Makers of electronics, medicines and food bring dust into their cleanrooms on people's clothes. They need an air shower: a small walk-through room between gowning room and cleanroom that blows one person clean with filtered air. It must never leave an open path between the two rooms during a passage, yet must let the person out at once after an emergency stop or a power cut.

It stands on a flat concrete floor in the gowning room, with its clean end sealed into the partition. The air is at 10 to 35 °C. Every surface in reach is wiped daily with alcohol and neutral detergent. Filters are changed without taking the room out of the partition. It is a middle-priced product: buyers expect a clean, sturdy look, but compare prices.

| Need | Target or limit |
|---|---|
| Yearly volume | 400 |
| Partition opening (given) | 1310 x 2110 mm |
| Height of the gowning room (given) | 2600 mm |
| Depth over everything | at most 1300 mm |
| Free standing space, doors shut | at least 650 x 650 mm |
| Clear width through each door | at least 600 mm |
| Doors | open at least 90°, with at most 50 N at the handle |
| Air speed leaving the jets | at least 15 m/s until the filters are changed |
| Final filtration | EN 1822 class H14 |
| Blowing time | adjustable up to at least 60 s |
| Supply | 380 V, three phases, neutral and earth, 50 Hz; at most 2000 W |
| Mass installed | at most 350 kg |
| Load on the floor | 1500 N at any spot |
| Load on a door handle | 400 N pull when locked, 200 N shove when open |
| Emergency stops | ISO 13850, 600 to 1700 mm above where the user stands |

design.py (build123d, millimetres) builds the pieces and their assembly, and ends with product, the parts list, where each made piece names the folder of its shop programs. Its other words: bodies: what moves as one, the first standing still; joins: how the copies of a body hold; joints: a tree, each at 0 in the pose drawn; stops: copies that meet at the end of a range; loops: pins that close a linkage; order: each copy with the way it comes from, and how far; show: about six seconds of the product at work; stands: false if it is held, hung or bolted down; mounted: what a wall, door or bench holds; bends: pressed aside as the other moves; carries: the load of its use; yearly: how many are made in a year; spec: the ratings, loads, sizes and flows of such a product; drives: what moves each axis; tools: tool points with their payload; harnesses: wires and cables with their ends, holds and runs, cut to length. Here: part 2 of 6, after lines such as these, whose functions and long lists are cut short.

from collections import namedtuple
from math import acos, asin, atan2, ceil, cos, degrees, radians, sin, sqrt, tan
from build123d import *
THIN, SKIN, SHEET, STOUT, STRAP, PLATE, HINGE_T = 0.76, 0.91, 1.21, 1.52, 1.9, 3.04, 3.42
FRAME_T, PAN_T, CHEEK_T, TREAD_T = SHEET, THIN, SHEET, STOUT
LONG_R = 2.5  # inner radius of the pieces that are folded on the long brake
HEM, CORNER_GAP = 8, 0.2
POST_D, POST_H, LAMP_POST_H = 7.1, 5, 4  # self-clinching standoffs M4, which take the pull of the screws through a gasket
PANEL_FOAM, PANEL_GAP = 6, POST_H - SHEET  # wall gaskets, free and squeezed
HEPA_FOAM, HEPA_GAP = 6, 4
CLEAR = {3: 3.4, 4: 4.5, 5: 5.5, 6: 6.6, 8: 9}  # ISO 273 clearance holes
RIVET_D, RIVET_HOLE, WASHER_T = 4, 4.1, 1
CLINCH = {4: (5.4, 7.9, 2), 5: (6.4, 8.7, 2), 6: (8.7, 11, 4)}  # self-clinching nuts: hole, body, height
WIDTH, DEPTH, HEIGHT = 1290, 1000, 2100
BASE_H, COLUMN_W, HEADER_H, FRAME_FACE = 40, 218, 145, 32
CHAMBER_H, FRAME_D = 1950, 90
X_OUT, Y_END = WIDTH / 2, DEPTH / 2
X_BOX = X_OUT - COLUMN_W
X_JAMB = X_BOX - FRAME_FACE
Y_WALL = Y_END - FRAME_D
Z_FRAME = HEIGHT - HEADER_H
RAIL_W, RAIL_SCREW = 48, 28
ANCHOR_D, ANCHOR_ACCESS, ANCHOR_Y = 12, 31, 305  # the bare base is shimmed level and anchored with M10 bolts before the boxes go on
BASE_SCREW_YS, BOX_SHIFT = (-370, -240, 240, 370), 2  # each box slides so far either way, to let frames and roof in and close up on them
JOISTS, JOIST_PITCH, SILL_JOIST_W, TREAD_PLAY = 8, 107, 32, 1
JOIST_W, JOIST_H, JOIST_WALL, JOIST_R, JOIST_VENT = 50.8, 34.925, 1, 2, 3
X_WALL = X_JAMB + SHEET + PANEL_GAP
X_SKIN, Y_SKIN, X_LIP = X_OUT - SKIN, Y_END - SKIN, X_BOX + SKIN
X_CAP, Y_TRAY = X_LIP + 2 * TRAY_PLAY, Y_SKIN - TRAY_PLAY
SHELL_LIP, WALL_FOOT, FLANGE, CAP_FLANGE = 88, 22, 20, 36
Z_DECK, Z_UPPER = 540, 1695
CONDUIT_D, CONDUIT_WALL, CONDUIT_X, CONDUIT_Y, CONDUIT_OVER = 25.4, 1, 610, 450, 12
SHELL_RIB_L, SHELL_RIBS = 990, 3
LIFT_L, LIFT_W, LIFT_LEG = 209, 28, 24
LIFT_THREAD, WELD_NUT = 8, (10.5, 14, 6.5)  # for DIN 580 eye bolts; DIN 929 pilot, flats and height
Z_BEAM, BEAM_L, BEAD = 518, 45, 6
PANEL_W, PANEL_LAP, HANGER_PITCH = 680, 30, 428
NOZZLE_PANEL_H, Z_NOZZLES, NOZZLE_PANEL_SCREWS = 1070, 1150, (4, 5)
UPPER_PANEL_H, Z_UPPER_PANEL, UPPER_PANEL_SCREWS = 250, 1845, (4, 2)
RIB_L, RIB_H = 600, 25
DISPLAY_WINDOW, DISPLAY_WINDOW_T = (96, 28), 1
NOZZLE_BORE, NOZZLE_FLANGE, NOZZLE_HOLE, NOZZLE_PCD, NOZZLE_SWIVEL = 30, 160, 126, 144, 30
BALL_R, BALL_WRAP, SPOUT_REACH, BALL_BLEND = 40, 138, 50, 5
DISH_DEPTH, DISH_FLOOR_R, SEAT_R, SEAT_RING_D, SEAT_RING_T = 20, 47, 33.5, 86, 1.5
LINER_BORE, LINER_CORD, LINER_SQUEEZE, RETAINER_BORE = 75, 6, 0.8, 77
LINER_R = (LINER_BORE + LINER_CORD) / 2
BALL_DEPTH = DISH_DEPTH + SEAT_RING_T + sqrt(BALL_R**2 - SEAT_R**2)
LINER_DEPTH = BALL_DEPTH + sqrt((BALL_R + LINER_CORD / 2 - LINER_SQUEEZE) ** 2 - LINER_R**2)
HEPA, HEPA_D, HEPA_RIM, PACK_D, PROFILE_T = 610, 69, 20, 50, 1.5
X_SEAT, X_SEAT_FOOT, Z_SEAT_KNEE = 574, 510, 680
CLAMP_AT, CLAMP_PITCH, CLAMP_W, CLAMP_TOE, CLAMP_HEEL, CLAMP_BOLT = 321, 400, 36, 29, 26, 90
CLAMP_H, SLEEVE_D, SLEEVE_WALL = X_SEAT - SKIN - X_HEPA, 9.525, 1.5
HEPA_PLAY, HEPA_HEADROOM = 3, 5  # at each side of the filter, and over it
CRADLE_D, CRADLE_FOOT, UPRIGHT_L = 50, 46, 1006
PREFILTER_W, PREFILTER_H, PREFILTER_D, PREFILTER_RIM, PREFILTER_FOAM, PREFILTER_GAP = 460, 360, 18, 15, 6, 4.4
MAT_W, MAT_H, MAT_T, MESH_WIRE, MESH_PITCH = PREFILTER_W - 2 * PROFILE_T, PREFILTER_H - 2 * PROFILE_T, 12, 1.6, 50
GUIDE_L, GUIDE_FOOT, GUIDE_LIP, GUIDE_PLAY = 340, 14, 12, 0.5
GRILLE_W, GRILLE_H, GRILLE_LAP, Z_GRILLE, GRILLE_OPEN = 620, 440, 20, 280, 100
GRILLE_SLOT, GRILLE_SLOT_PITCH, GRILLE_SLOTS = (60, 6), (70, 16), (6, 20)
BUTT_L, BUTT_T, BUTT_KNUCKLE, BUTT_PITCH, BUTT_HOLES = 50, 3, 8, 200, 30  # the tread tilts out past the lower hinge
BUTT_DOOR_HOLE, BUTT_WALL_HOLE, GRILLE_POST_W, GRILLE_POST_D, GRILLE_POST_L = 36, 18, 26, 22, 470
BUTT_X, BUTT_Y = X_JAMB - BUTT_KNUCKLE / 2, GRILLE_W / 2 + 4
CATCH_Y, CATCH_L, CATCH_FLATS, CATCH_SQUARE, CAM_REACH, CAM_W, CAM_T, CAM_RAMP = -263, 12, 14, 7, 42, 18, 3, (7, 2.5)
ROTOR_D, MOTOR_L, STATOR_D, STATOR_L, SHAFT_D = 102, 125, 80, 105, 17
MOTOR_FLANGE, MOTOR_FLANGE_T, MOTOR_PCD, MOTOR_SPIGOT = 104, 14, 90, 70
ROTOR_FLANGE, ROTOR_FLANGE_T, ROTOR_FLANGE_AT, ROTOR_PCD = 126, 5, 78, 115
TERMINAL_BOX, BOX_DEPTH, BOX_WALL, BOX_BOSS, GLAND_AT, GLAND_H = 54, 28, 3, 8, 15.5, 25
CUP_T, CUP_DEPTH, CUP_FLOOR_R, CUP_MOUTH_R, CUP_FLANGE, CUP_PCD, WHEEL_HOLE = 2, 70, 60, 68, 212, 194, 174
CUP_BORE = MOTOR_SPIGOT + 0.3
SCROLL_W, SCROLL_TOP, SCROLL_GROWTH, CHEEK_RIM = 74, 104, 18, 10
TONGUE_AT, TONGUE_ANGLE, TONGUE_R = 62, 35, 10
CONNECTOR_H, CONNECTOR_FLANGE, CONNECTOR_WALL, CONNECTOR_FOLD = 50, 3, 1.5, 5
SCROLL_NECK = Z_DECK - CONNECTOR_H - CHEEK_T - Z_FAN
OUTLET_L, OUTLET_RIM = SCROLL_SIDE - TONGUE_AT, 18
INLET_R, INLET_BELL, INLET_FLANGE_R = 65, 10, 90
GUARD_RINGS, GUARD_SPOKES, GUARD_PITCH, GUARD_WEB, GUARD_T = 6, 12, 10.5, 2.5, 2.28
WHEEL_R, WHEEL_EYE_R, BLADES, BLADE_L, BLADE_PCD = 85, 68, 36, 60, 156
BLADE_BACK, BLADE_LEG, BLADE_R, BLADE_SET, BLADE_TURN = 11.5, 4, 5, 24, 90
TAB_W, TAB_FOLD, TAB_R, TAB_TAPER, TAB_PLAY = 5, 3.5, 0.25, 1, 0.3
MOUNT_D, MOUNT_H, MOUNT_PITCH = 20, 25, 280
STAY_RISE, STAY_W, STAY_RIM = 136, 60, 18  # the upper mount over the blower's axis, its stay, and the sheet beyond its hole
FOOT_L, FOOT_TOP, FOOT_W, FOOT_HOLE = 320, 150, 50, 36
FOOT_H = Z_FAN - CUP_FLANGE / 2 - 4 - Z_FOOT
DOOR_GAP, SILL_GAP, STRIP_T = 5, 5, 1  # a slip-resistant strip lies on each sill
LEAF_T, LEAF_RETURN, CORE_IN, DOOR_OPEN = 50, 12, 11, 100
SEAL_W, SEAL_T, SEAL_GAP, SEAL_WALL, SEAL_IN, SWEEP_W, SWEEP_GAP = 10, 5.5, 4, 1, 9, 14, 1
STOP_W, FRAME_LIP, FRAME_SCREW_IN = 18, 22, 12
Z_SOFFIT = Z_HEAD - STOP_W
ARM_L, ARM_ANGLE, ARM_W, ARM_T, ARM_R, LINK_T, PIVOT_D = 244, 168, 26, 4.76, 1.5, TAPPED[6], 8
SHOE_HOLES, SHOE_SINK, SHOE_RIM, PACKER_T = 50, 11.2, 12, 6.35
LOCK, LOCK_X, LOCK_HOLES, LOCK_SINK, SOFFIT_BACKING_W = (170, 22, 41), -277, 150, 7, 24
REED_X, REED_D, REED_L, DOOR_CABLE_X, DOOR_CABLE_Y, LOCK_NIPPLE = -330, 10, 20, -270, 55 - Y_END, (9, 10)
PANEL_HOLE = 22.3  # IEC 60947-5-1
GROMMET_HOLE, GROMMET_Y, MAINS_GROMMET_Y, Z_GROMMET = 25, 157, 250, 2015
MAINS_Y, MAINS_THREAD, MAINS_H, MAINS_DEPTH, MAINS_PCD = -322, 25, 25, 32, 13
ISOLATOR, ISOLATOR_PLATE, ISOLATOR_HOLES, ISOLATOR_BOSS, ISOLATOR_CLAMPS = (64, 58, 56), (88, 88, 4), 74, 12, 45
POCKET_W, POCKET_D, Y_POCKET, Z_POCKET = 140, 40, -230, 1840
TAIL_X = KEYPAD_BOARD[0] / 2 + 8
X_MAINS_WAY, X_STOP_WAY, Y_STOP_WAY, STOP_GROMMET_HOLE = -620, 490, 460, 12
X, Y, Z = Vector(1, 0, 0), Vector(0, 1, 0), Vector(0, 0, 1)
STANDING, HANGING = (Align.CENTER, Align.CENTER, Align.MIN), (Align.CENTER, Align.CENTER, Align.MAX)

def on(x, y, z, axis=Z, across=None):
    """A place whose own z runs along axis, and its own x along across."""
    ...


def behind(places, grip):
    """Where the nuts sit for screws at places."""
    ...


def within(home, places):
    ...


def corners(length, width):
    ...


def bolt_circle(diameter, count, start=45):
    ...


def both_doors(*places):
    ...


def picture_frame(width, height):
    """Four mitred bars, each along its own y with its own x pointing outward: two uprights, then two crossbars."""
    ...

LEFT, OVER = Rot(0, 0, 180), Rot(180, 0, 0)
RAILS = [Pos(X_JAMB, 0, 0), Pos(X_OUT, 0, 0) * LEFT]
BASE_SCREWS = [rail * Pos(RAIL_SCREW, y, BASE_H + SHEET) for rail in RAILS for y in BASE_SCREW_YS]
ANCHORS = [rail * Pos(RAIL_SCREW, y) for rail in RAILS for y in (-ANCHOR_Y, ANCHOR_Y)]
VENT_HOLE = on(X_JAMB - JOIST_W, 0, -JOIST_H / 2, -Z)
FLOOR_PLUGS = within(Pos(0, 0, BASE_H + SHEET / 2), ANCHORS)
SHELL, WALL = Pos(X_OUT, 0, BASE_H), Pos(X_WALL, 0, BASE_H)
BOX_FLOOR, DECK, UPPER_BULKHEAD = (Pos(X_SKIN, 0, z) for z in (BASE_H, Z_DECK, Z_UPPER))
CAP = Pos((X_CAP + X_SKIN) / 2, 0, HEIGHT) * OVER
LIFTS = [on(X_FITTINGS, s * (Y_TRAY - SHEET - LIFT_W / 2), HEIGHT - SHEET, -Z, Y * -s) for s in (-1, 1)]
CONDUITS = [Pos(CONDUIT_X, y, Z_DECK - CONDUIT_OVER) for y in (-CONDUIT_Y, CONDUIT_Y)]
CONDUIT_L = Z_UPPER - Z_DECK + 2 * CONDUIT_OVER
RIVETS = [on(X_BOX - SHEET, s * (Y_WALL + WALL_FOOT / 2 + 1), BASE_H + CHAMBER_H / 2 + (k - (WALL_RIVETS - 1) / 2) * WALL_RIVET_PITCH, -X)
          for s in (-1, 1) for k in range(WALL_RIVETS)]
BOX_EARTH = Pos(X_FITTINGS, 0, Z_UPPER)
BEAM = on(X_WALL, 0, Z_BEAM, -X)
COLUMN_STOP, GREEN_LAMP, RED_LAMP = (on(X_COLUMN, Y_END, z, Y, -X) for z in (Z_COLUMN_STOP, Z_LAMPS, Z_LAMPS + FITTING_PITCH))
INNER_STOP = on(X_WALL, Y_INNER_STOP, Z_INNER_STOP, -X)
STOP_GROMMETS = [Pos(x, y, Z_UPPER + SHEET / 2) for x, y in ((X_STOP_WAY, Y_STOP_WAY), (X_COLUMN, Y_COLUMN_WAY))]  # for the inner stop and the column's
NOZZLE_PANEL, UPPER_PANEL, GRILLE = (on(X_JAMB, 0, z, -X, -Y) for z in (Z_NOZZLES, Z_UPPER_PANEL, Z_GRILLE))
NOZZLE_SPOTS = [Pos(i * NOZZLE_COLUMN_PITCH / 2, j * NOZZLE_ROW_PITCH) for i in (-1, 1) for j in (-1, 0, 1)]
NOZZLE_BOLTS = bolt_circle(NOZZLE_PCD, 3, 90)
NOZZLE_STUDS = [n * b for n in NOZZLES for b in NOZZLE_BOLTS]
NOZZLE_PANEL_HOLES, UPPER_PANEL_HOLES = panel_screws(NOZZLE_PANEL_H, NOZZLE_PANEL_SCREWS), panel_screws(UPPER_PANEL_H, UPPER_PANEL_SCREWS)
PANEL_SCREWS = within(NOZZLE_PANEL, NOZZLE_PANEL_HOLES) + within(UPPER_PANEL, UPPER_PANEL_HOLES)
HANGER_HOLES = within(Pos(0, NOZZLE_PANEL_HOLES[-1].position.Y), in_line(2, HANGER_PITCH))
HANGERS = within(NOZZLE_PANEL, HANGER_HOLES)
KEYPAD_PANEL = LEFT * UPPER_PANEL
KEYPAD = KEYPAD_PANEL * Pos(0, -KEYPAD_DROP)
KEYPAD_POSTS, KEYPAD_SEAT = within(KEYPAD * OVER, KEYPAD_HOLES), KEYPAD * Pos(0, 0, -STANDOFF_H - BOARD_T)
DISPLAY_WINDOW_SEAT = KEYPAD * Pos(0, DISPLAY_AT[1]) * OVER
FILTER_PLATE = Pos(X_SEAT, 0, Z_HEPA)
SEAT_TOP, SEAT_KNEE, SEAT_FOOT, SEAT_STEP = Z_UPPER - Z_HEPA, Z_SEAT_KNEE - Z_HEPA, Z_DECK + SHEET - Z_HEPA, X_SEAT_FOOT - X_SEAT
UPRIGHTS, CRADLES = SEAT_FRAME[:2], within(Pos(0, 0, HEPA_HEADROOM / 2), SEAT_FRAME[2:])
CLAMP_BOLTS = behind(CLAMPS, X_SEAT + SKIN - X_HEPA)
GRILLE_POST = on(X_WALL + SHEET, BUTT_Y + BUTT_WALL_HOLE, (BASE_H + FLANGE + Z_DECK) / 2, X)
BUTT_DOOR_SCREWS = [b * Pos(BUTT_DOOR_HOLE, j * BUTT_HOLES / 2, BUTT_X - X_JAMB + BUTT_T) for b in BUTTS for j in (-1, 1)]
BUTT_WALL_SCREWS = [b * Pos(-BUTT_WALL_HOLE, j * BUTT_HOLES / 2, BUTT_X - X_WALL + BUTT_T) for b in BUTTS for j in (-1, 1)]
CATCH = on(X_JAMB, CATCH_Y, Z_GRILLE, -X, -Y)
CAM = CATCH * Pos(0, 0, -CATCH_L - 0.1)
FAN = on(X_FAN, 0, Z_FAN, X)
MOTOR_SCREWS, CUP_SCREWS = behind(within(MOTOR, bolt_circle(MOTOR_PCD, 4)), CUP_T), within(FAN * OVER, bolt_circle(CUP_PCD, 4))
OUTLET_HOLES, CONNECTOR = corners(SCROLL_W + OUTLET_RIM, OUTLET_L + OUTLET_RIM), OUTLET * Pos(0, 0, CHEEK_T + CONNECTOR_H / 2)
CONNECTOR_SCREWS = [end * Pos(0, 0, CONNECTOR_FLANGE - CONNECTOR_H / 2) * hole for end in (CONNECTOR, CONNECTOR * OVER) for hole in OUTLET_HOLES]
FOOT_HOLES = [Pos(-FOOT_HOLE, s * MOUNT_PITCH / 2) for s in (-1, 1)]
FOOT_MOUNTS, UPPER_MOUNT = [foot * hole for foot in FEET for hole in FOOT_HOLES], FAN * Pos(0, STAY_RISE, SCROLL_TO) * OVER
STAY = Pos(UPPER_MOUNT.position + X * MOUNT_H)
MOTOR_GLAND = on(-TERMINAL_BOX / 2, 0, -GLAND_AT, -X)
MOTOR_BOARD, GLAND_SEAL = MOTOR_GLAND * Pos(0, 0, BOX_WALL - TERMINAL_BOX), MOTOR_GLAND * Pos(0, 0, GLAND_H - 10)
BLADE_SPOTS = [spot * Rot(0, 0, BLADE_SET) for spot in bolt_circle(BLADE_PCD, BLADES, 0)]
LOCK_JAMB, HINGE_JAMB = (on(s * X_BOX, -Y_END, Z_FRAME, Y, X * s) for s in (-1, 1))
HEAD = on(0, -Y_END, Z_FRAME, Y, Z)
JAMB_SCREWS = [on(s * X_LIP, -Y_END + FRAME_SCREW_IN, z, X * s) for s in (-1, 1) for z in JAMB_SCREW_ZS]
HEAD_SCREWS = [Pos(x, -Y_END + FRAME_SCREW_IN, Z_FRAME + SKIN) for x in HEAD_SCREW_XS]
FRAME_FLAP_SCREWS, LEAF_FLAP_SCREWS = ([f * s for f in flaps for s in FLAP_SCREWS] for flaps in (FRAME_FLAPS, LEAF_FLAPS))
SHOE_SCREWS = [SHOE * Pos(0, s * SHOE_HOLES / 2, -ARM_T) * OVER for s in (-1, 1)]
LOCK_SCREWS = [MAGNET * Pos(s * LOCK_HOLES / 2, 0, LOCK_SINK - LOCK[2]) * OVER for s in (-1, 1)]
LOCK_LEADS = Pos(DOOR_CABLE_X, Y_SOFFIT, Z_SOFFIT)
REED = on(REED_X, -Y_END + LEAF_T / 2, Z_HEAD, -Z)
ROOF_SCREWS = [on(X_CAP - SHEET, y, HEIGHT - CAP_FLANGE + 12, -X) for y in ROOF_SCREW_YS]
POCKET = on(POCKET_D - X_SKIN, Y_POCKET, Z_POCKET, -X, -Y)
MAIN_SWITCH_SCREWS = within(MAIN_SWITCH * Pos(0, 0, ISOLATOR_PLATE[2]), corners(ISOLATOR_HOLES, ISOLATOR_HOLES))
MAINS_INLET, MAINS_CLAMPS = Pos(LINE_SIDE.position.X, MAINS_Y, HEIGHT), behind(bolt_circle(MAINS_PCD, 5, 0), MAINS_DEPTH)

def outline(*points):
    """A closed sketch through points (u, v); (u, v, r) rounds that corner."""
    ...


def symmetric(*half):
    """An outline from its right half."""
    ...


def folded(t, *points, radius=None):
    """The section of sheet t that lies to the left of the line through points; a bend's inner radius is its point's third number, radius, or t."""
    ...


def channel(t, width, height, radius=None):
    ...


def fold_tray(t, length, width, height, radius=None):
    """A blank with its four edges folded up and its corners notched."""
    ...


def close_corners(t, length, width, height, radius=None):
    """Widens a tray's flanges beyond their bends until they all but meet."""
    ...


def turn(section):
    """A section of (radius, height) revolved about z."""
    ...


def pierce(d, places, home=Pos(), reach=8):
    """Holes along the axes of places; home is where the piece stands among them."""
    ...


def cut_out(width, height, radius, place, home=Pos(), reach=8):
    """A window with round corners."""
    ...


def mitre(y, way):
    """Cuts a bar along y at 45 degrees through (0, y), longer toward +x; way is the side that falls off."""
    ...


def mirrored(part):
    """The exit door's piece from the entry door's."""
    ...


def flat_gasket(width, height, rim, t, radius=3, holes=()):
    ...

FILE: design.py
def ring(outside, bore, height):
    with BuildPart() as part:
        with BuildSketch():
            Circle(outside / 2)
            Circle(bore / 2, mode=Mode.SUBTRACT)
        extrude(amount=height)
    return part.part


def plaque(width, height, t, radius=1.5):
    with BuildPart() as part:
        with BuildSketch():
            RectangleRounded(width, height, radius)
        extrude(amount=t)
    return part.part


# ---------------------------------------------------------------- base
def make_sill():
    with BuildPart() as sill:
        fold_tray(STOUT, WIDTH, FRAME_D, BASE_H)
        close_corners(STOUT, WIDTH, FRAME_D, BASE_H)
    return sill.part


def make_sill_strip():
    """Lies between the jambs' stops, and reaches in under the shut door."""
    return plaque(2 * (X_JAMB - STOP_W) - 4, FRAME_D - 10, STRIP_T, 5)


def make_sill_joist():
    """Stiffens the threshold from rail to rail, and parts its width in three."""
    with BuildPart() as joist:
        extrude(Plane.YZ * channel(SKIN, SILL_JOIST_W, BASE_H - STOUT), X_JAMB, both=True)
    return joist.part


def make_base_rail():
    with BuildPart() as rail:
        extrude(Plane.XZ * folded(STOUT, (RAIL_W, BASE_H), (0, BASE_H), (0, 0), (RAIL_W, 0)), Y_WALL, both=True)
        pierce(CLINCH[5][0], BASE_SCREWS, RAILS[0])
        pierce(ANCHOR_D, ANCHORS, RAILS[0])
        pierce(ANCHOR_ACCESS, FLOOR_PLUGS, RAILS[0])
    return rail.part


def make_joist():
    with BuildPart() as joist:
        with BuildSketch(Plane.YZ):
            RectangleRounded(JOIST_W, JOIST_H, JOIST_R)
            RectangleRounded(JOIST_W - 2 * JOIST_WALL, JOIST_H - 2 * JOIST_WALL, JOIST_R - JOIST_WALL, mode=Mode.SUBTRACT)
        extrude(amount=X_JAMB, both=True)
        pierce(JOIST_VENT, [VENT_HOLE])  # vents it while it is welded
    return joist.part


def make_tread():
    with BuildPart() as tread:
        extrude(Plane.YZ * channel(TREAD_T, 2 * (Y_WALL - TREAD_PLAY), BASE_H), X_JAMB - TREAD_PLAY, both=True)
    return tread.part


# ---------------------------------------------------------------- side box
def make_right_side_shell():
    with BuildPart() as shell:
        lip = Y_END - SHELL_LIP
        section = folded(SKIN, (-COLUMN_W, -lip), (-COLUMN_W, -Y_END), (0, -Y_END), (0, Y_END), (-COLUMN_W, Y_END), (-COLUMN_W, lip), radius=LONG_R)
        extrude(section, HEIGHT - BASE_H)
        pierce(PANEL_HOLE, [COLUMN_STOP, GREEN_LAMP, RED_LAMP], SHELL)
        pierce(CLEAR[6], both_doors(*JAMB_SCREWS), SHELL)  # wide, to plumb the frames
        pierce(RIVET_HOLE, RIVETS, SHELL)
    return shell.part


def make_left_side_shell():
    with BuildPart() as shell:
        add(make_right_side_shell())
        cut_out(POCKET_W - 2 * SKIN, POCKET_W - 2 * SKIN, 1, POCKET * Pos(0, 0, POCKET_D), LEFT * SHELL)
    return shell.part


def make_side_pocket():
    """Keeps the main switch and its padlock behind the skin."""
    with BuildPart() as pocket:
        fold_tray(SKIN, POCKET_W, POCKET_W, POCKET_D)
        close_corners(SKIN, POCKET_W, POCKET_W, POCKET_D)
        cut_out(ISOLATOR[0] + 1, ISOLATOR[1] + 1, 3, Pos())
        pierce(CLEAR[4], MAIN_SWITCH_SCREWS, POCKET)
    return pocket.part


def make_shell_rib():
    """A Z from end wall to end wall, which carries the skin of the pressure room."""
    with BuildPart() as rib:
        extrude(Plane.YZ * folded(SKIN, (-FLANGE, 0), (0, 0), (0, FLANGE - SKIN), (FLANGE, FLANGE - SKIN)), SHELL_RIB_L / 2, both=True)
    return rib.part


def fold_bulkhead():
    """A tray that fills the shell, with a tongue that reaches the inner wall; the origin is on the outer skin."""
    wall, lip, bend = X_WALL + SHEET - X_SKIN, X_LIP + 1 - X_SKIN, 2 * SHEET
    extrude(Plane.XZ * folded(SHEET, (wall, FLANGE), (wall, 0), (lip, 0)), Y_WALL - SHEET - LONG_R, both=True)
    extrude(Plane.XZ * folded(SHEET, (lip, 0), (0, 0), (0, FLANGE)), Y_TRAY - bend, both=True)
    extrude(Plane.YZ.offset(-bend) * channel(SHEET, 2 * Y_TRAY, FLANGE), X_LIP + LONG_R - X_SKIN + bend)


def make_box_floor():
    with BuildPart() as floor:
        fold_bulkhead()
        with BuildSketch(*within(BOX_FLOOR.inverse(), BASE_SCREWS)):
            SlotCenterToCenter(2 * BOX_SHIFT, CLEAR[5])
        extrude(amount=-SHEET, mode=Mode.SUBTRACT)
        pierce(GROMMET_HOLE, FLOOR_PLUGS, BOX_FLOOR)
        pierce(CLINCH[6][0], behind(FOOT_MOUNTS, MOUNT_H), BOX_FLOOR)
    return floor.part


def make_deck():
    with BuildPart() as deck:
        fold_bulkhead()
        cut_out(SCROLL_W, OUTLET_L, 3, CONNECTOR, DECK, CONNECTOR_H)
        pierce(CLINCH[4][0], CONNECTOR_SCREWS, DECK)
        pierce(CONDUIT_D + 0.2, CONDUITS, DECK, CONDUIT_L)
    return deck.part


def make_upper_bulkhead():
    with BuildPart() as bulkhead:
        fold_bulkhead()
        pierce(CONDUIT_D + 0.2, CONDUITS, UPPER_BULKHEAD, CONDUIT_L)
        pierce(5, [BOX_EARTH], UPPER_BULKHEAD)
        pierce(STOP_GROMMET_HOLE, STOP_GROMMETS, UPPER_BULKHEAD)
    return bulkhead.part


def make_right_box_cap():
    with BuildPart() as cap:
        fold_tray(SHEET, X_SKIN - X_CAP, 2 * Y_TRAY, CAP_FLANGE)
        pierce(CLINCH[5][0], ROOF_SCREWS, CAP)
        pierce(CLEAR[LIFT_THREAD], LIFTS, CAP)
    return cap.part


def make_left_box_cap():
    with BuildPart() as cap:
        add(make_right_box_cap())
        pierce(MAINS_THREAD + 0.2, [MAINS_INLET], LEFT * CAP)  # M25 mains inlet
    return cap.part


def make_lifting_bracket():
    """A channel across the cap, which leads an eye bolt's pull into three walls; a set screw closes the thread once the box stands."""
    with BuildPart() as bracket:
        extrude(Plane.XZ * channel(STRAP, LIFT_W, LIFT_LEG), LIFT_L / 2, both=True)
        pierce(WELD_NUT[0] + 0.1, [Pos()])
    return bracket.part


def make_filter_plate():
    """Parts the pressure room from the clean room; its foot steps forward past the blower's outlet. Flanges run along the shell all the way down."""
    heel, knee, bend = Vector(SEAT_STEP, 0, SEAT_FOOT), Vector(SKIN, 0, SEAT_KNEE), 2 * SKIN
    slope, below, above = Plane(heel, x_dir=Y.cross(knee - heel), z_dir=knee - heel), 26, 12
    sides = folded(SKIN, (-FLANGE - SKIN, -Y_TRAY), (0, -Y_TRAY), (0, Y_TRAY), (-FLANGE - SKIN, Y_TRAY))
    with BuildPart() as plate:
        section = folded(SKIN, (SEAT_STEP - FLANGE, SEAT_FOOT), (SEAT_STEP, SEAT_FOOT), (SKIN, SEAT_KNEE), (SKIN, SEAT_TOP), (-FLANGE, SEAT_TOP))
        extrude(Plane.XZ * section, Y_TRAY - bend, both=True)
        extrude(Plane(knee).offset(bend) * sides, SEAT_TOP - SEAT_KNEE - 2 * bend)
        extrude(slope.offset(below) * sides, (knee - heel).length - below - above)
        cut_out(HEPA - 2 * HEPA_RIM, HEPA - 2 * HEPA_RIM, 3, on(0, 0, 0, X))
        pierce(6.2, CLAMP_BOLTS, FILTER_PLATE)
    return plate.part


def make_seam_sealant():
    """A bead along a bulkhead's three flanges, which also fills its notches in the corners of the shell."""
    lip, inner, notch = X_LIP - X_SKIN, Y_TRAY - BEAD / 2, Y_TRAY - LONG_R
    with BuildPart() as bead:
        for corner, flange in ((0, -LONG_R), (lip, lip + LONG_R)):
            extrude(outline((corner, notch), (flange, notch), (flange, Y_SKIN), (corner, Y_SKIN, LONG_R)), FLANGE)
        extrude(Pos(0, 0, FLANGE) * outline((lip, inner), (lip, Y_SKIN, LONG_R), (0, Y_SKIN, LONG_R), (0, 0), (-BEAD / 2, 0), (-BEAD / 2, inner)), BEAD)
        mirror(about=Plane.XZ)
    return bead.part


def make_lip_sealant():
    """Runs down the inner wall's riveted seams, along the bulkheads' raw edges, and over their tongues."""
    wall, tongue, lip, end = X_WALL + SHEET - X_LIP, -SHEET - LONG_R, FRAME_D - SHELL_LIP, Y_TRAY - LONG_R - Y_WALL
    groove = [(0, lip), (-SKIN, lip), (-SKIN, -SHEET, 3)]
    seam = outline((-BEAD, -SHEET), (1, tongue), (1, lip + BEAD / 2), (0, lip + BEAD / 2), *groove)
    gap = outline((wall, tongue), (1, tongue), (1, end), (0, end), *groove, (wall, -SHEET, LONG_R))
    corner = outline((wall, tongue), (wall + LONG_R, tongue), (wall + LONG_R, -SHEET), (wall, -SHEET, LONG_R))
    with BuildPart() as bead:
        extrude(Pos(0, Y_WALL) * seam, Z_UPPER - BASE_H)
        for level in (0, Z_DECK - BASE_H, Z_UPPER - BASE_H):
            extrude(Pos(0, Y_WALL, level) * gap, BEAD)
            extrude(Pos(0, Y_WALL, level) * corner, FLANGE + BEAD / 2)
            with Locations((wall, 0, level + FLANGE)):
                Box(LONG_R, Y_WALL + tongue, BEAD / 2, align=Align.MIN)
        mirror(about=Plane.XZ)
    return bead.part


def make_seat_sealant():
    """Gunned through the open front of the box, over the edges and notches of the filter plate's flanges and on along deck and bulkhead."""
    thick, edge, lip = BEAD - 2, -FLANGE - BEAD, X_LIP + LONG_R - X_SEAT
    rim, crown = SEAT_FOOT - SHEET + FLANGE, SEAT_TOP + 2 * SHEET
    on_wall = outline((SEAT_STEP + edge, SEAT_FOOT), (SEAT_STEP - BEAD, SEAT_FOOT), (SEAT_STEP - SKIN / 2, SEAT_FOOT + SKIN), (0, SEAT_KNEE), (0, SEAT_KNEE + BEAD),
                      (thick - FLANGE, SEAT_KNEE + BEAD), (thick - FLANGE, SEAT_TOP - BEAD), (0, SEAT_TOP - BEAD), (0, crown), (lip, crown), (lip, SEAT_TOP - thick),
                      (edge, SEAT_TOP - thick), (edge, SEAT_KNEE + BEAD), (SEAT_STEP + edge + BEAD, rim + thick), (lip, rim + thick), (lip, rim - thick),
                      (SEAT_STEP + edge, rim - thick))
    deck = symmetric((Y_TRAY - SHEET, SEAT_FOOT, SHEET), (Y_TRAY - SHEET, rim), (Y_SKIN, rim), (Y_SKIN, SEAT_FOOT - SHEET))
    bulkhead = symmetric((Y_TRAY, SEAT_TOP, 2 * SHEET), (Y_TRAY, SEAT_TOP + FLANGE))
    plate = make_filter_plate()
    with BuildPart() as bead:
        extrude(Plane.XZ.offset(-Y_SKIN) * on_wall, thick)
        with Locations((SEAT_STEP + edge, 0, SEAT_FOOT), (edge, 0, SEAT_TOP - thick)):
            Box(BEAD + 2, Y_SKIN, thick, align=Align.MIN)
        extrude([Plane.YZ * deck, Plane.YZ * bulkhead], COLUMN_W, both=True, mode=Mode.SUBTRACT)
        add(plate, mode=Mode.SUBTRACT)
        mirror(about=Plane.XZ)
    return bead.part


def make_seat_upright():
    """Stiffens the plate from knee to bulkhead beside the filter."""
    with BuildPart() as upright:
        extrude(Plane.XZ * folded(SKIN, (0, CRADLE_D), (0, 0), (FLANGE, 0)), UPRIGHT_L / 2, both=True)
    return upright.part


def make_filter_cradle():
    """Joins the uprights below and above the filter, so that the seat stays flat under the gasket; two clamps stand on its foot."""
    with BuildPart() as cradle:
        extrude(Plane.XZ * folded(SKIN, (0, CRADLE_D), (0, 0), (CRADLE_FOOT, 0)), HEPA / 2 + HEPA_PLAY, both=True)
        pierce(CLEAR[6], CLAMP_BOLTS, CRADLES[0])
    return cradle.part


def make_conduit():
    return ring(CONDUIT_D, CONDUIT_D - 2 * CONDUIT_WALL, CONDUIT_L)


def make_inner_wall():
    with BuildPart() as wall:
        foot, toe = X_BOX - SHEET - X_WALL, Y_WALL + WALL_FOOT
        extrude(folded(SHEET, (foot, toe), (foot, Y_WALL), (0, Y_WALL), (0, -Y_WALL), (foot, -Y_WALL), (foot, -toe), radius=LONG_R), CHAMBER_H)
        with Locations((foot - LONG_R - SHEET, 0, Z_SOFFIT - BASE_H)):  # the feet end below the frame heads
            Box(WALL_FOOT, 2 * toe, HEADER_H, align=(Align.MIN, Align.CENTER, Align.MIN), mode=Mode.SUBTRACT)
        cut_out(PANEL_W - 2 * PANEL_LAP, NOZZLE_PANEL_H - 2 * PANEL_LAP, 3, NOZZLE_PANEL, WALL)
        cut_out(PANEL_W - 2 * PANEL_LAP, UPPER_PANEL_H - 2 * PANEL_LAP, 3, UPPER_PANEL, WALL)
        cut_out(GRILLE_W - 2 * GRILLE_LAP, GRILLE_H - 2 * GRILLE_LAP, 3, GRILLE, WALL)
        pierce(POST_D, PANEL_SCREWS, WALL)
        pierce(6, HANGERS, WALL)
        pierce(PANEL_HOLE, [INNER_STOP], WALL)
        pierce(CLEAR[4], BUTT_WALL_SCREWS, WALL)
        pierce(RIVET_HOLE, RIVETS, WALL)
        pierce(18.3, [BEAM], WALL)  # M18 sensor
    return wall.part


def make_grille_post():
    """Carries the grille's hinges from floor to deck, so that a hand on the open grille doesn't bend the wall."""
    with BuildPart() as post:
        extrude(Plane.XZ * channel(SHEET, GRILLE_POST_W, GRILLE_POST_D), GRILLE_POST_L / 2, both=True)
        pierce(CLINCH[4][0], BUTT_WALL_SCREWS, GRILLE_POST)
    return post.part


# ---------------------------------------------------------------- wall panels and nozzles
def hem_panel(width, height):
    """A panel whose face is z = 0. Its edges are hemmed behind, and meet the wall as the panel meets its standoffs."""
    deep = SHEET + PANEL_GAP
    add(OVER * plaque(width - deep, height - deep, SHEET, 4))
    for plane, span, length in ((Plane.XZ, width, height), (Plane.YZ, height, width)):
        with BuildSketch(plane) as section, Locations((0, -deep / 2)):
            SlotOverall(span, deep)
            SlotOverall(span - 2 * SHEET, deep - 2 * SHEET, mode=Mode.SUBTRACT)
            Rectangle(span - 2 * HEM, deep, align=(Align.CENTER, Align.MAX), mode=Mode.SUBTRACT)
        extrude(section.sketch, length / 2 - HEM - 1, both=True)


def panel_gasket(width, height, lap, holes=()):
    """Lies between a panel's hems and the opening in the wall."""
    return flat_gasket(width - 2 * (HEM + 1), height - 2 * (HEM + 1), lap - HEM - 2, PANEL_FOAM, holes=holes)


def make_nozzle_panel():
    """Hangs on two studs while its screws are out."""
    with BuildPart() as panel:
        hem_panel(PANEL_W, NOZZLE_PANEL_H)
        pierce(NOZZLE_HOLE, NOZZLE_SPOTS)
        pierce(CLEAR[4], NOZZLE_STUDS, NOZZLE_PANEL)
        pierce(CLEAR[4], NOZZLE_PANEL_HOLES)
        pierce(6.4, HANGER_HOLES)
    return panel.part


def make_panel_rib():
    """Keeps the panel from drumming under the jets' pressure."""
    with BuildPart() as rib:
        extrude(Plane.YZ * folded(SHEET, (-FLANGE / 2, RIB_H), (-FLANGE / 2, 0), (FLANGE / 2, 0)), RIB_L / 2, both=True)
    return rib.part


def make_service_panel():
    with BuildPart() as panel:
        hem_panel(PANEL_W, UPPER_PANEL_H)
        pierce(CLEAR[4], UPPER_PANEL_HOLES)
    return panel.part


def make_keypad_panel():
    with BuildPart() as panel:
        add(make_service_panel())
        pierce(4.2, KEYPAD_POSTS, KEYPAD_PANEL)
        cut_out(*DISPLAY_WINDOW, 2, DISPLAY_WINDOW_SEAT, KEYPAD_PANEL)
        cut_out(4, 20, 1, KEYPAD * Pos(TAIL_X, 0), KEYPAD_PANEL)  # for the keypad's tail
    return panel.part


def make_display_window():
    """Sticks to the back of the keypad, and closes its openings for the display and the status lamps."""
    return plaque(DISPLAY_WINDOW[0] - 1, DISPLAY_WINDOW[1] - 1, DISPLAY_WINDOW_T, 3)


def make_nozzle_panel_gasket():
    return panel_gasket(PANEL_W, NOZZLE_PANEL_H, PANEL_LAP, NOZZLE_PANEL_HOLES + HANGER_HOLES)


def make_upper_panel_gasket():
    return panel_gasket(PANEL_W, UPPER_PANEL_H, PANEL_LAP, UPPER_PANEL_HOLES)


def make_nozzle_dish():
    with BuildPart() as dish:
        turn(folded(SHEET, (SEAT_R, -DISH_DEPTH), (DISH_FLOOR_R, -DISH_DEPTH, 5), (NOZZLE_HOLE / 2 - 3, 0, 5), (NOZZLE_FLANGE / 2, 0)))
        pierce(4, NOZZLE_BOLTS)
    return dish.part


def make_nozzle_seat():
    """The ball turns on this ring, a millimetre clear of the dish."""
    return ring(SEAT_RING_D, 2 * SEAT_R, SEAT_RING_T)


def make_nozzle_ball():
    """A hollow ball, wide open behind, that narrows into the spout; the spout points down its own z."""
    mouth = (Y * -2 * BALL_R).rotate(Axis.Z, BALL_WRAP)
    with BuildPart() as ball:
        with BuildSketch(Plane.XZ):
            for wall, mode in ((0, Mode.ADD), (THIN, Mode.SUBTRACT)):
                with BuildSketch(mode=mode) as skin:
                    Circle(BALL_R - wall)
                    Rectangle(NOZZLE_BORE + 2 * (THIN - wall), SPOUT_REACH, align=(Align.CENTER, Align.MAX))
                    fillet(skin.vertices().filter_by_position(Axis.Y, -BALL_R, -BALL_R / 2), BALL_BLEND + wall)
            add(outline((0, 0), (mouth.X, mouth.Y), (-mouth.X, mouth.Y)), mode=Mode.SUBTRACT)
            split(bisect_by=Plane.YZ)
        revolve(axis=Axis.Z)
    return ball.part


def make_nozzle_o_ring():
    with BuildPart() as o_ring:
        Torus(LINER_R, LINER_CORD / 2)
    return o_ring.part


def make_nozzle_retainer():
    """The sponge ring is bonded into its corner, behind a throat of half the cord, and presses the ball with some 70 N; 25 N at the spout aim the nozzle."""
    floor, wall = -LINER_DEPTH - LINER_CORD / 2 + LINER_SQUEEZE, LINER_R + LINER_CORD / 2 - LINER_SQUEEZE
    with BuildPart() as cup:
        turn(folded(THIN, (NOZZLE_FLANGE / 2, -SHEET), (NOZZLE_HOLE / 2, -SHEET, 3), (BALL_R + LINER_CORD / 2, -BALL_DEPTH, 5), (wall, floor, 2), (RETAINER_BORE / 2, floor)))
        pierce(CLEAR[4], NOZZLE_BOLTS)
    return cup.part


# ---------------------------------------------------------------- filters and return grille
def filter_bar(length, depth, rim):
    """A mitred aluminium channel, its back at x = 0."""
    t = PROFILE_T
    with BuildPart() as bar:
        extrude(Plane.XZ * outline((0, 0), (0, depth), (-rim, depth), (-rim, depth - t), (-t, depth - t), (-t, t), (-rim, t), (-rim, 0)), length / 2, both=True)
        mitre(length / 2, 1)
        mitre(-length / 2, -1)
    return bar.part


def make_hepa_frame():
    """Aluminium channel with keyed corners, and a guard on each face."""
    sight, inside, wires = HEPA - 2 * HEPA_RIM, HEPA - 2 * PROFILE_T, 9
    with BuildPart() as frame:
        Box(HEPA, HEPA, HEPA_D)
        Box(inside, inside, HEPA_D - 2 * PROFILE_T, mode=Mode.SUBTRACT)
        pitch = (sight + 1) / (wires + 1)
        with GridLocations(pitch, pitch, wires + 1, wires + 1):
            Box(pitch - 1, pitch - 1, HEPA_D, mode=Mode.SUBTRACT)
    return frame.part


def make_hepa_pack():
    """Pleated glass-fibre paper, potted into the frame's channel."""
    size, rim, pleats, paper = HEPA - 2 * PROFILE_T, 6, 50, 0.8
    pitch = (size - rim) / pleats
    with BuildPart() as pack:
        Box(size, size, HEPA_D - 2 * PROFILE_T)
        Box(size - 2 * rim, size - 2 * rim, HEPA_D, mode=Mode.SUBTRACT)
        rise = paper * PACK_D / pitch
        folds = [((k - pleats) * pitch / 2, (-1) ** k * (PACK_D / 2 - rise - 1)) for k in range(2 * pleats + 1)]
        extrude(Plane.XZ * outline(*((u, v - rise) for u, v in folds), *((u, v + rise) for u, v in folds[::-1])), (size - rim) / 2, both=True)
    return pack.part


def make_hepa_gasket():
    return flat_gasket(HEPA - 2, HEPA - 2, HEPA_RIM - 6, HEPA_FOAM)


def make_filter_clamp():
    """Its heel stands on the foot of the cradle, its toe on the filter's frame."""
    with BuildPart() as clamp:
        extrude(Plane.XZ * folded(PLATE, (CLAMP_HEEL, -CLAMP_H), (CLAMP_HEEL, PLATE, 4), (-CLAMP_TOE, PLATE)), CLAMP_W / 2, both=True)
        pierce(CLEAR[6], [Pos()])
    return clamp.part


def make_clamp_sleeve():
    """Stops the clamp when the filter's gasket is squeezed enough."""
    return ring(SLEEVE_D, SLEEVE_D - 2 * SLEEVE_WALL, CLAMP_H)


def make_prefilter_upright():
    return filter_bar(PREFILTER_H, PREFILTER_D, PREFILTER_RIM)


def make_prefilter_crossbar():
    return filter_bar(PREFILTER_W, PREFILTER_D, PREFILTER_RIM)


def make_prefilter_mat():
    with BuildPart() as mat:
        Box(MAT_W, MAT_H, MAT_T, align=STANDING)
    return mat.part


def make_prefilter_mesh():
    """Lies in the frame behind the mat, which the blower would otherwise draw out."""
    thickness = PREFILTER_D - 2 * PROFILE_T - MAT_T
    with BuildPart() as mesh:
        for way, length, span, level in ((X, MAT_W, MAT_H, MESH_WIRE / 2), (Y, MAT_H, MAT_W, thickness - MESH_WIRE / 2)):
            with Locations(on(0, 0, level, way)), GridLocations(MESH_PITCH, 0, int(span / MESH_PITCH), 1):
                Cylinder(MESH_WIRE / 2, length)
    return mesh.part


def make_return_grille():
    with BuildPart() as grille:
        hem_panel(GRILLE_W, GRILLE_H)
        with BuildSketch():
            with GridLocations(*GRILLE_SLOT_PITCH, *GRILLE_SLOTS):
                SlotOverall(*GRILLE_SLOT)
        extrude(amount=-SHEET, mode=Mode.SUBTRACT)
        pierce(CLINCH[4][0], BUTT_DOOR_SCREWS, GRILLE)
        with BuildSketch(GRILLE.inverse() * CATCH):  # double D, so that the catch's body can't turn
            Circle(8.1)
            Rectangle(CATCH_FLATS + 0.2, 2 * CATCH_FLATS, mode=Mode.INTERSECT)
        extrude(amount=-SHEET, mode=Mode.SUBTRACT)
    return grille.part


def make_prefilter_guide():
    top = PREFILTER_GAP + PREFILTER_D + SKIN
    with BuildPart() as guide:
        extrude(Plane.XZ * folded(SKIN, (-GUIDE_LIP, top), (0, top), (0, 0), (GUIDE_FOOT, 0)), GUIDE_L / 2, both=True)
    return guide.part


def make_prefilter_gasket():
    """Presses the prefilter against the lips of its guides, so that no air passes round it."""
    return flat_gasket(PREFILTER_W - 4, PREFILTER_H - 4, PREFILTER_RIM - 5, PREFILTER_FOAM)


def make_grille_gasket():
    """Soft enough for the catch's knob: 80 N squeeze it."""
    return panel_gasket(GRILLE_W, GRILLE_H, GRILLE_LAP)


def butt_leaf(hole, seat, knuckles):
    """One leaf of the grille's hinge, about its pin along y: screws at x = hole, on a face at z = seat."""
    way, r = (1 if hole > 0 else -1), BUTT_KNUCKLE / 2
    with Locations(((hole + way * (r + 9)) / 2, 0, seat)):
        Box(abs(hole) + 7 - r, BUTT_L, BUTT_T, align=STANDING)
    for y, length in knuckles:
        with Locations(on(0, y, 0, Y)):
            Cylinder(r, length)
        web = outline((0, 0), (0, seat), (way * (r + 2), seat), (way * (r + 2), seat + BUTT_T))
        extrude(Plane.XZ.offset(-y) * web, length / 2, both=True)
    pierce(CLEAR[4], [Pos(hole, j * BUTT_HOLES / 2, seat) for j in (-1, 1)])


def make_butt_wall_leaf():
    with BuildPart() as leaf:
        butt_leaf(-BUTT_WALL_HOLE, BUTT_X - X_WALL, [(j * 3 * BUTT_L / 8, BUTT_L / 4) for j in (-1, 1)])
        Cylinder(2, BUTT_L, rotation=(90, 0, 0))
    return leaf.part


def make_butt_door_leaf():
    with BuildPart() as leaf:
        butt_leaf(BUTT_DOOR_HOLE, BUTT_X - X_JAMB, [(0, BUTT_L / 2 - 0.2)])
        pierce(4.1, [on(0, 0, 0, Y)], reach=BUTT_L)
    return leaf.part


def make_catch_body():
    with BuildPart() as body:
        turn(outline((5.05, -CATCH_L), (8, -CATCH_L), (8, 0), (12, 0), (11, 3), (5.05, 3)))
        with GridLocations(CATCH_FLATS + 2, 0, 2, 1):
            Box(2, CATCH_FLATS, CATCH_L, align=HANGING, mode=Mode.SUBTRACT)
    return body.part


def make_catch_knob():
    with BuildPart() as knob:
        turn(outline((0, -CATCH_L - 0.1), (5, -CATCH_L - 0.1), (5, 3), (9, 3), (9, 6, 1), (0, 6)))
        extrude(Plane.XZ * outline((-15, 5), (15, 5), (15, 16, 5), (-15, 16, 5)), 2, both=True)
        with Locations((0, 0, -CATCH_L)):
            Box(CATCH_SQUARE, CATCH_SQUARE, CAM_T - 0.1, align=HANGING)
        pierce(4, [Pos(0, 0, -CATCH_L)], reach=9)
    return knob.part


def make_catch_cam():
    """Cranked forward to bear on the back of the inner wall, with ramps on its sides and tip that draw the grille in."""
    crank, side, (length, drop) = CAM.position.X - X_WALL - SHEET, CAM_W / 2, CAM_RAMP
    ramp = Plane.XZ * outline((-length, crank), (0, crank), (0, crank - drop))
    with BuildPart() as cam:
        extrude(Plane.XZ * folded(CAM_T, (CAM_REACH, crank), (25, crank), (15, 0), (-side, 0)), side, both=True)
        ends = cam.edges().filter_by(Axis.Z).group_by(Axis.X)
        fillet(ends[0] + ends[-1], 6)
        for edge in picture_frame(2 * CAM_REACH, CAM_W):
            extrude(edge * ramp, CAM_REACH, both=True, mode=Mode.SUBTRACT)
        Box(CATCH_SQUARE + 0.1, CATCH_SQUARE + 0.1, 4 * CAM_T, mode=Mode.SUBTRACT)
    return cam.part


# ---------------------------------------------------------------- blower
# Each side: grille, G4 mat, past the motor's cup, blower, pressure room, H14 filter, clean room, six nozzles. The wheel gives 730 Pa.
# The jets are 25 m/s (380 m3/h a side) with new filters and 18 with spent ones. The blower turns at 47 Hz, and bounces on its mounts at 17.
# It stands on four of them; a fifth holds its top against sway, and a flexible connector is screwed to its outlet and to the deck.
def volute(grow=0):
    """Corners and radii of the scroll, from the tongue's side of the outlet round to the other; each quarter is one step wider."""
    top, back, bottom, side = (SCROLL_TOP + k * SCROLL_GROWTH + grow for k in range(4))
    first, second, third, fourth = (SCROLL_TOP + (k - 0.5) * SCROLL_GROWTH + grow - 3 for k in range(4))
    shoulder = (first + 3) * tan(radians(TONGUE_ANGLE / 2)) - SCROLL_GROWTH / 2
    tongue = TONGUE_AT - grow
    return [(tongue, SCROLL_NECK), (tongue, top - (tongue - shoulder) * tan(radians(TONGUE_ANGLE)), max(TONGUE_R - grow, 3)), (shoulder, top, first - 10),
            (-back, top, second), (-back, -bottom, third), (side, -bottom, fourth), (side, SCROLL_NECK)]


def make_scroll_wrapper():
    with BuildPart() as wrapper:
        extrude(folded(SKIN, *volute()), SCROLL_W)
    return wrapper.part


def cut_cheek():
    neck, _, (_, top, _), *rest = volute(CHEEK_RIM)
    extrude(outline(neck, (neck[0], top, CHEEK_RIM), *rest), CHEEK_T)


def make_motor_cheek():
    with BuildPart() as cheek:
        cut_cheek()
        pierce(WHEEL_HOLE, [Pos()])
        pierce(CLINCH[5][0], CUP_SCREWS, FAN)
    return cheek.part


def make_inlet_cheek():
    """An ear beside the neck takes the upper mount."""
    top = STAY_RISE + STAY_RIM
    with BuildPart() as cheek:
        cut_cheek()
        extrude(outline((-STAY_RIM, SCROLL_TOP), (TONGUE_AT, SCROLL_TOP), (TONGUE_AT, top), (-STAY_RIM, top, CHEEK_RIM)), CHEEK_T)
        pierce(CLEAR[6], [Pos(0, STAY_RISE)])
        pierce(2 * (INLET_R + INLET_BELL), [Pos()])
    return cheek.part


def make_inlet_ring():
    with BuildPart() as bell:
        turn(folded(SKIN, (INLET_R, -INLET_BELL - 2), (INLET_R, 0, INLET_BELL), (INLET_FLANGE_R, 0)))
    return bell.part


def make_inlet_guard():
    """Rings and spokes that keep fingers out of the wheel while the grille stands open."""
    with BuildPart() as guard:
        with BuildSketch():
            Circle(INLET_FLANGE_R)
            for k in range(GUARD_RINGS):
                Circle(INLET_R + INLET_BELL - k * GUARD_PITCH, mode=Mode.SUBTRACT)
                Circle(INLET_R + INLET_BELL - (k + 1) * GUARD_PITCH + GUARD_WEB)
            with PolarLocations(0, GUARD_SPOKES // 2, angular_range=180):
                Rectangle(2 * (INLET_R + INLET_BELL) + 4, GUARD_WEB)
        extrude(amount=GUARD_T)
    return guard.part


def make_outlet_flange():
    with BuildPart() as flange:
        with BuildSketch():
            RectangleRounded(SCROLL_W + 2 * OUTLET_RIM, OUTLET_L + 2 * OUTLET_RIM, 3)
            RectangleRounded(SCROLL_W, OUTLET_L - 2 * SKIN, 1, mode=Mode.SUBTRACT)
        extrude(amount=CHEEK_T)
        pierce(CLINCH[4][0], OUTLET_HOLES)
    return flange.part

def make_outlet_connector():
    """A rubber sleeve with one fold, between two steel frames that are faced with the same rubber."""
    neck = CONNECTOR_H / 2 - CONNECTOR_FLANGE
    with BuildPart() as connector:
        for wall, mode in ((CONNECTOR_WALL, Mode.ADD), (0, Mode.SUBTRACT)):
            for level, grow in ((0, wall + CONNECTOR_FOLD), (neck, wall)):
                with BuildSketch(Plane.XY.offset(level)):
                    RectangleRounded(SCROLL_W + 2 * grow, OUTLET_L + 2 * grow, 3 + grow)
            loft(ruled=True, mode=mode)
        add(Pos(0, 0, neck) * flat_gasket(SCROLL_W + 2 * OUTLET_RIM, OUTLET_L + 2 * OUTLET_RIM, OUTLET_RIM, CONNECTOR_FLANGE))
        pierce(CLEAR[4], OUTLET_HOLES, reach=CONNECTOR_H)
        mirror(about=Plane.XY)
    return connector.part


def make_blower_stay():
    """Bridges the corner of deck and skin, and carries the upper mount."""
    skin, deck = X_SKIN - STAY.position.X - SHEET, Z_DECK - STAY.position.Z - SHEET
    with BuildPart() as stay:
        extrude(Plane.XZ * folded(SHEET, (-FLANGE, deck), (0, deck), (0, -STAY_RIM), (skin, -STAY_RIM), (skin, -STAY_RIM - FLANGE)), STAY_W / 2, both=True)
        pierce(CLINCH[6][0], [on(0, 0, 0, X)])
    return stay.part


def make_blower_foot():
    with BuildPart() as foot:
        extrude(Plane.XZ * folded(STRAP, (-FOOT_W, 0), (0, 0), (0, FOOT_H)), FOOT_L / 2, both=True)
        for s in (-1, 1):
            corner = outline((s * FOOT_L / 2, FLANGE), (s * FOOT_L / 2, FOOT_H), (s * FOOT_TOP / 2, FOOT_H))
            extrude(Plane.YZ * corner, STRAP, both=True, mode=Mode.SUBTRACT)
        cut_out(FOOT_TOP, 45, 15, on(0, 0, 45, X))  # lets air through to the inlet side
        pierce(CLEAR[6], FOOT_HOLES)
    return foot.part


def make_motor_cup():
    """Carries the motor's stator, and gives its heat to the return air."""
    with BuildPart() as cup:
        turn(folded(CUP_T, (CUP_BORE / 2, -CUP_DEPTH), (CUP_FLOOR_R, -CUP_DEPTH), (CUP_MOUTH_R, 0), (CUP_FLANGE / 2, 0), radius=2.5 * CUP_T))
        pierce(CLEAR[6], MOTOR_SCREWS, FAN)
        pierce(CLEAR[5], CUP_SCREWS, FAN)
    return cup.part


def make_fan_blade(tabs_folded=True):
    """Forward-curved, about the middle of its back. A tapered tab at each end passes through disc or ring and is folded flat on it."""
    tip = X * BLADE_BACK / 2 + (X * BLADE_LEG).rotate(Axis.Z, BLADE_TURN / 2)
    low, high = -SHEET, BLADE_L + SKIN
    proud = TAB_FOLD - THIN - 2 * TAB_R + radians(90) * (TAB_R + THIN / 2)
    tabs = [(TAB_FOLD, high + THIN), (0, high + THIN), (0, low - THIN), (TAB_FOLD, low - THIN)] if tabs_folded else [(0, high + proud), (0, low - proud)]
    with BuildPart() as blade:
        extrude(Plane.YZ * folded(THIN, *tabs, radius=TAB_R), TAB_W / 2, both=True)
        ends = blade.faces().filter_by(lambda face: abs(face.area - TAB_W * THIN) < 0.01)
        chamfer(ends.edges().filter_by(Axis.X, reverse=True), TAB_TAPER)
        extrude(folded(THIN, (-tip.X, tip.Y), (-BLADE_BACK / 2, 0), (BLADE_BACK / 2, 0), (tip.X, tip.Y), radius=BLADE_R), BLADE_L)
    return blade.part


def slot_for_blades():
    with Locations(*BLADE_SPOTS), Locations((0, THIN / 2)):
        Box(TAB_W + TAB_PLAY, THIN + TAB_PLAY, SHEET, align=STANDING, mode=Mode.SUBTRACT)


def make_wheel_disc():
    with BuildPart() as disc:
        add(ring(2 * WHEEL_R, ROTOR_D + 0.2, SHEET))
        slot_for_blades()
        pierce(CLEAR[4], bolt_circle(ROTOR_PCD, 4))
    return disc.part


def make_wheel_ring():
    with BuildPart() as rim:
        add(ring(2 * WHEEL_R, 2 * WHEEL_EYE_R, SKIN))
        slot_for_blades()
    return rim.part


def make_motor_stator():
    """From its mounting face; the terminal box lies behind that, the windings in front."""
    with BuildPart() as stator:
        turn(outline((0, -1.5), (MOTOR_SPIGOT / 2, -1.5), (MOTOR_SPIGOT / 2, 0), (MOTOR_FLANGE / 2, 0), (MOTOR_FLANGE / 2, MOTOR_FLANGE_T), (STATOR_D / 2, MOTOR_FLANGE_T),
                     (STATOR_D / 2, STATOR_L, 8), (SHAFT_D / 2 + 0.05, STATOR_L), (SHAFT_D / 2 + 0.05, 5), (0, 5)))
        add(OVER * plaque(TERMINAL_BOX, TERMINAL_BOX, BOX_DEPTH, 10))
        with Locations(*within(Pos(0, 0, -BOX_DEPTH), corners(TERMINAL_BOX - 16, TERMINAL_BOX - 16))):
            Cylinder(3, 1.5, align=HANGING)  # the lid's screws
        add(MOTOR_BOARD * plaque(TERMINAL_BOX - 4 * BOX_WALL, BOX_DEPTH - 3 * BOX_WALL, TERMINAL_BOX - BOX_WALL - BOX_BOSS, BOX_WALL), mode=Mode.SUBTRACT)
        pierce(16, [MOTOR_GLAND], reach=BOX_BOSS)
        pierce(6, within(Pos(0, 0, 6), bolt_circle(MOTOR_PCD, 4)), reach=6)
    return stator.part


def make_motor_rotor():
    """A bell that turns round the stator, with a flange for the wheel."""
    bell, bore, mouth, under = ROTOR_D / 2, STATOR_D / 2 + 0.5, MOTOR_FLANGE_T + 1, ROTOR_FLANGE_AT - ROTOR_FLANGE_T
    with BuildPart() as rotor:
        turn(outline((0, 5.1), (SHAFT_D / 2, 5.1), (SHAFT_D / 2, MOTOR_L - 6), (bore, MOTOR_L - 6), (bore, mouth), (bell, mouth), (bell, under), (ROTOR_FLANGE / 2, under),
                     (ROTOR_FLANGE / 2, ROTOR_FLANGE_AT), (bell, ROTOR_FLANGE_AT), (bell, MOTOR_L, 15), (0, MOTOR_L)))
        pierce(4, within(Pos(0, 0, ROTOR_FLANGE_AT), bolt_circle(ROTOR_PCD, 4)))
    return rotor.part


def make_rubber_mount():
    with BuildPart() as mount:
        turn(outline((0, -8), (3, -8), (3, 0), (MOUNT_D / 2, 0), (MOUNT_D / 2, -MOUNT_H), (3, -MOUNT_H), (3, -MOUNT_H - 10), (0, -MOUNT_H - 10)))
    return mount.part


# ---------------------------------------------------------------- door frames
def frame_section(back):
    """Fixing lip at x = 0, face, rebate, stop, and a return that ends back short of the lip."""
    rebate, stop = LEAF_T + SEAL_GAP, -FRAME_FACE - STOP_W
    return Plane.XZ * folded(FRAME_T, (-back, FRAME_D), (stop, FRAME_D), (stop, rebate), (-FRAME_FACE, rebate), (-FRAME_FACE, 0), (0, 0), (0, FRAME_LIP), radius=LONG_R)


def fold_frame(start, end, back, *ways):
    """A frame member from y = start to end. The ends that look these ways are mitred in the flat, so their edges stand square to the sheet."""
    section = frame_section(back)
    extrude(Pos(0, start) * section, end - start, dir=Y)
    side = Wire.combine(section.edges().filter_by(lambda edge: edge.length > 2 * FRAME_T)).sort_by(SortBy.LENGTH)[-1]
    stations = [edge @ (k / 3) for edge in side.order_edges() for k in range(1 if edge.geom_type == GeomType.LINE else 3)] + [side @ 1]
    for way in ways:
        cuts = []
        for p in stations:
            through = next(v for s in (1, -1) if section.is_inside(p + (v := Y.cross(side % p) * s * FRAME_T) / 2))
            reach = Y * ((end if way > 0 else start) + way * min(p.X, (p + through).X))
            cuts.append(Face(Wire.make_polygon([p + reach + through * u + Y * way * v for u, v in ((-0.5, 0), (1.5, 0), (1.5, FRAME_D), (-0.5, FRAME_D))])))
        loft(cuts, ruled=True, mode=Mode.SUBTRACT)


def make_entry_lock_jamb():
    with BuildPart() as jamb:
        fold_frame(BASE_H - Z_FRAME, 0, 5, 1)
        pierce(CLINCH[5][0], JAMB_SCREWS, LOCK_JAMB)
    return jamb.part


def make_entry_hinge_jamb():
    with BuildPart() as jamb:
        fold_frame(0, Z_FRAME - BASE_H, 5, -1)
        pierce(CLINCH[5][0], JAMB_SCREWS, HINGE_JAMB)
        pierce(CLEAR[4], FRAME_FLAP_SCREWS, HINGE_JAMB)
    return jamb.part


def make_entry_head():
    with BuildPart() as head:
        fold_frame(-X_BOX, X_BOX, 0.5, -1, 1)
        pierce(CLINCH[5][0], HEAD_SCREWS, HEAD)
        pierce(CLEAR[5], behind(SHOE_SCREWS, ARM_T + PACKER_T), HEAD)
        pierce(CLEAR[4], behind(LOCK_SCREWS, LOCK[2] - LOCK_SINK), HEAD)
        pierce(REED_D, [REED], HEAD)
        pierce(LOCK_NIPPLE[0] + 1, [LOCK_LEADS], HEAD)  # for the lock's leads
    return head.part


def make_exit_lock_jamb():
    return mirrored(make_entry_lock_jamb())


def make_exit_hinge_jamb():
    return mirrored(make_entry_hinge_jamb())


def make_exit_head():
    return mirrored(make_entry_head())
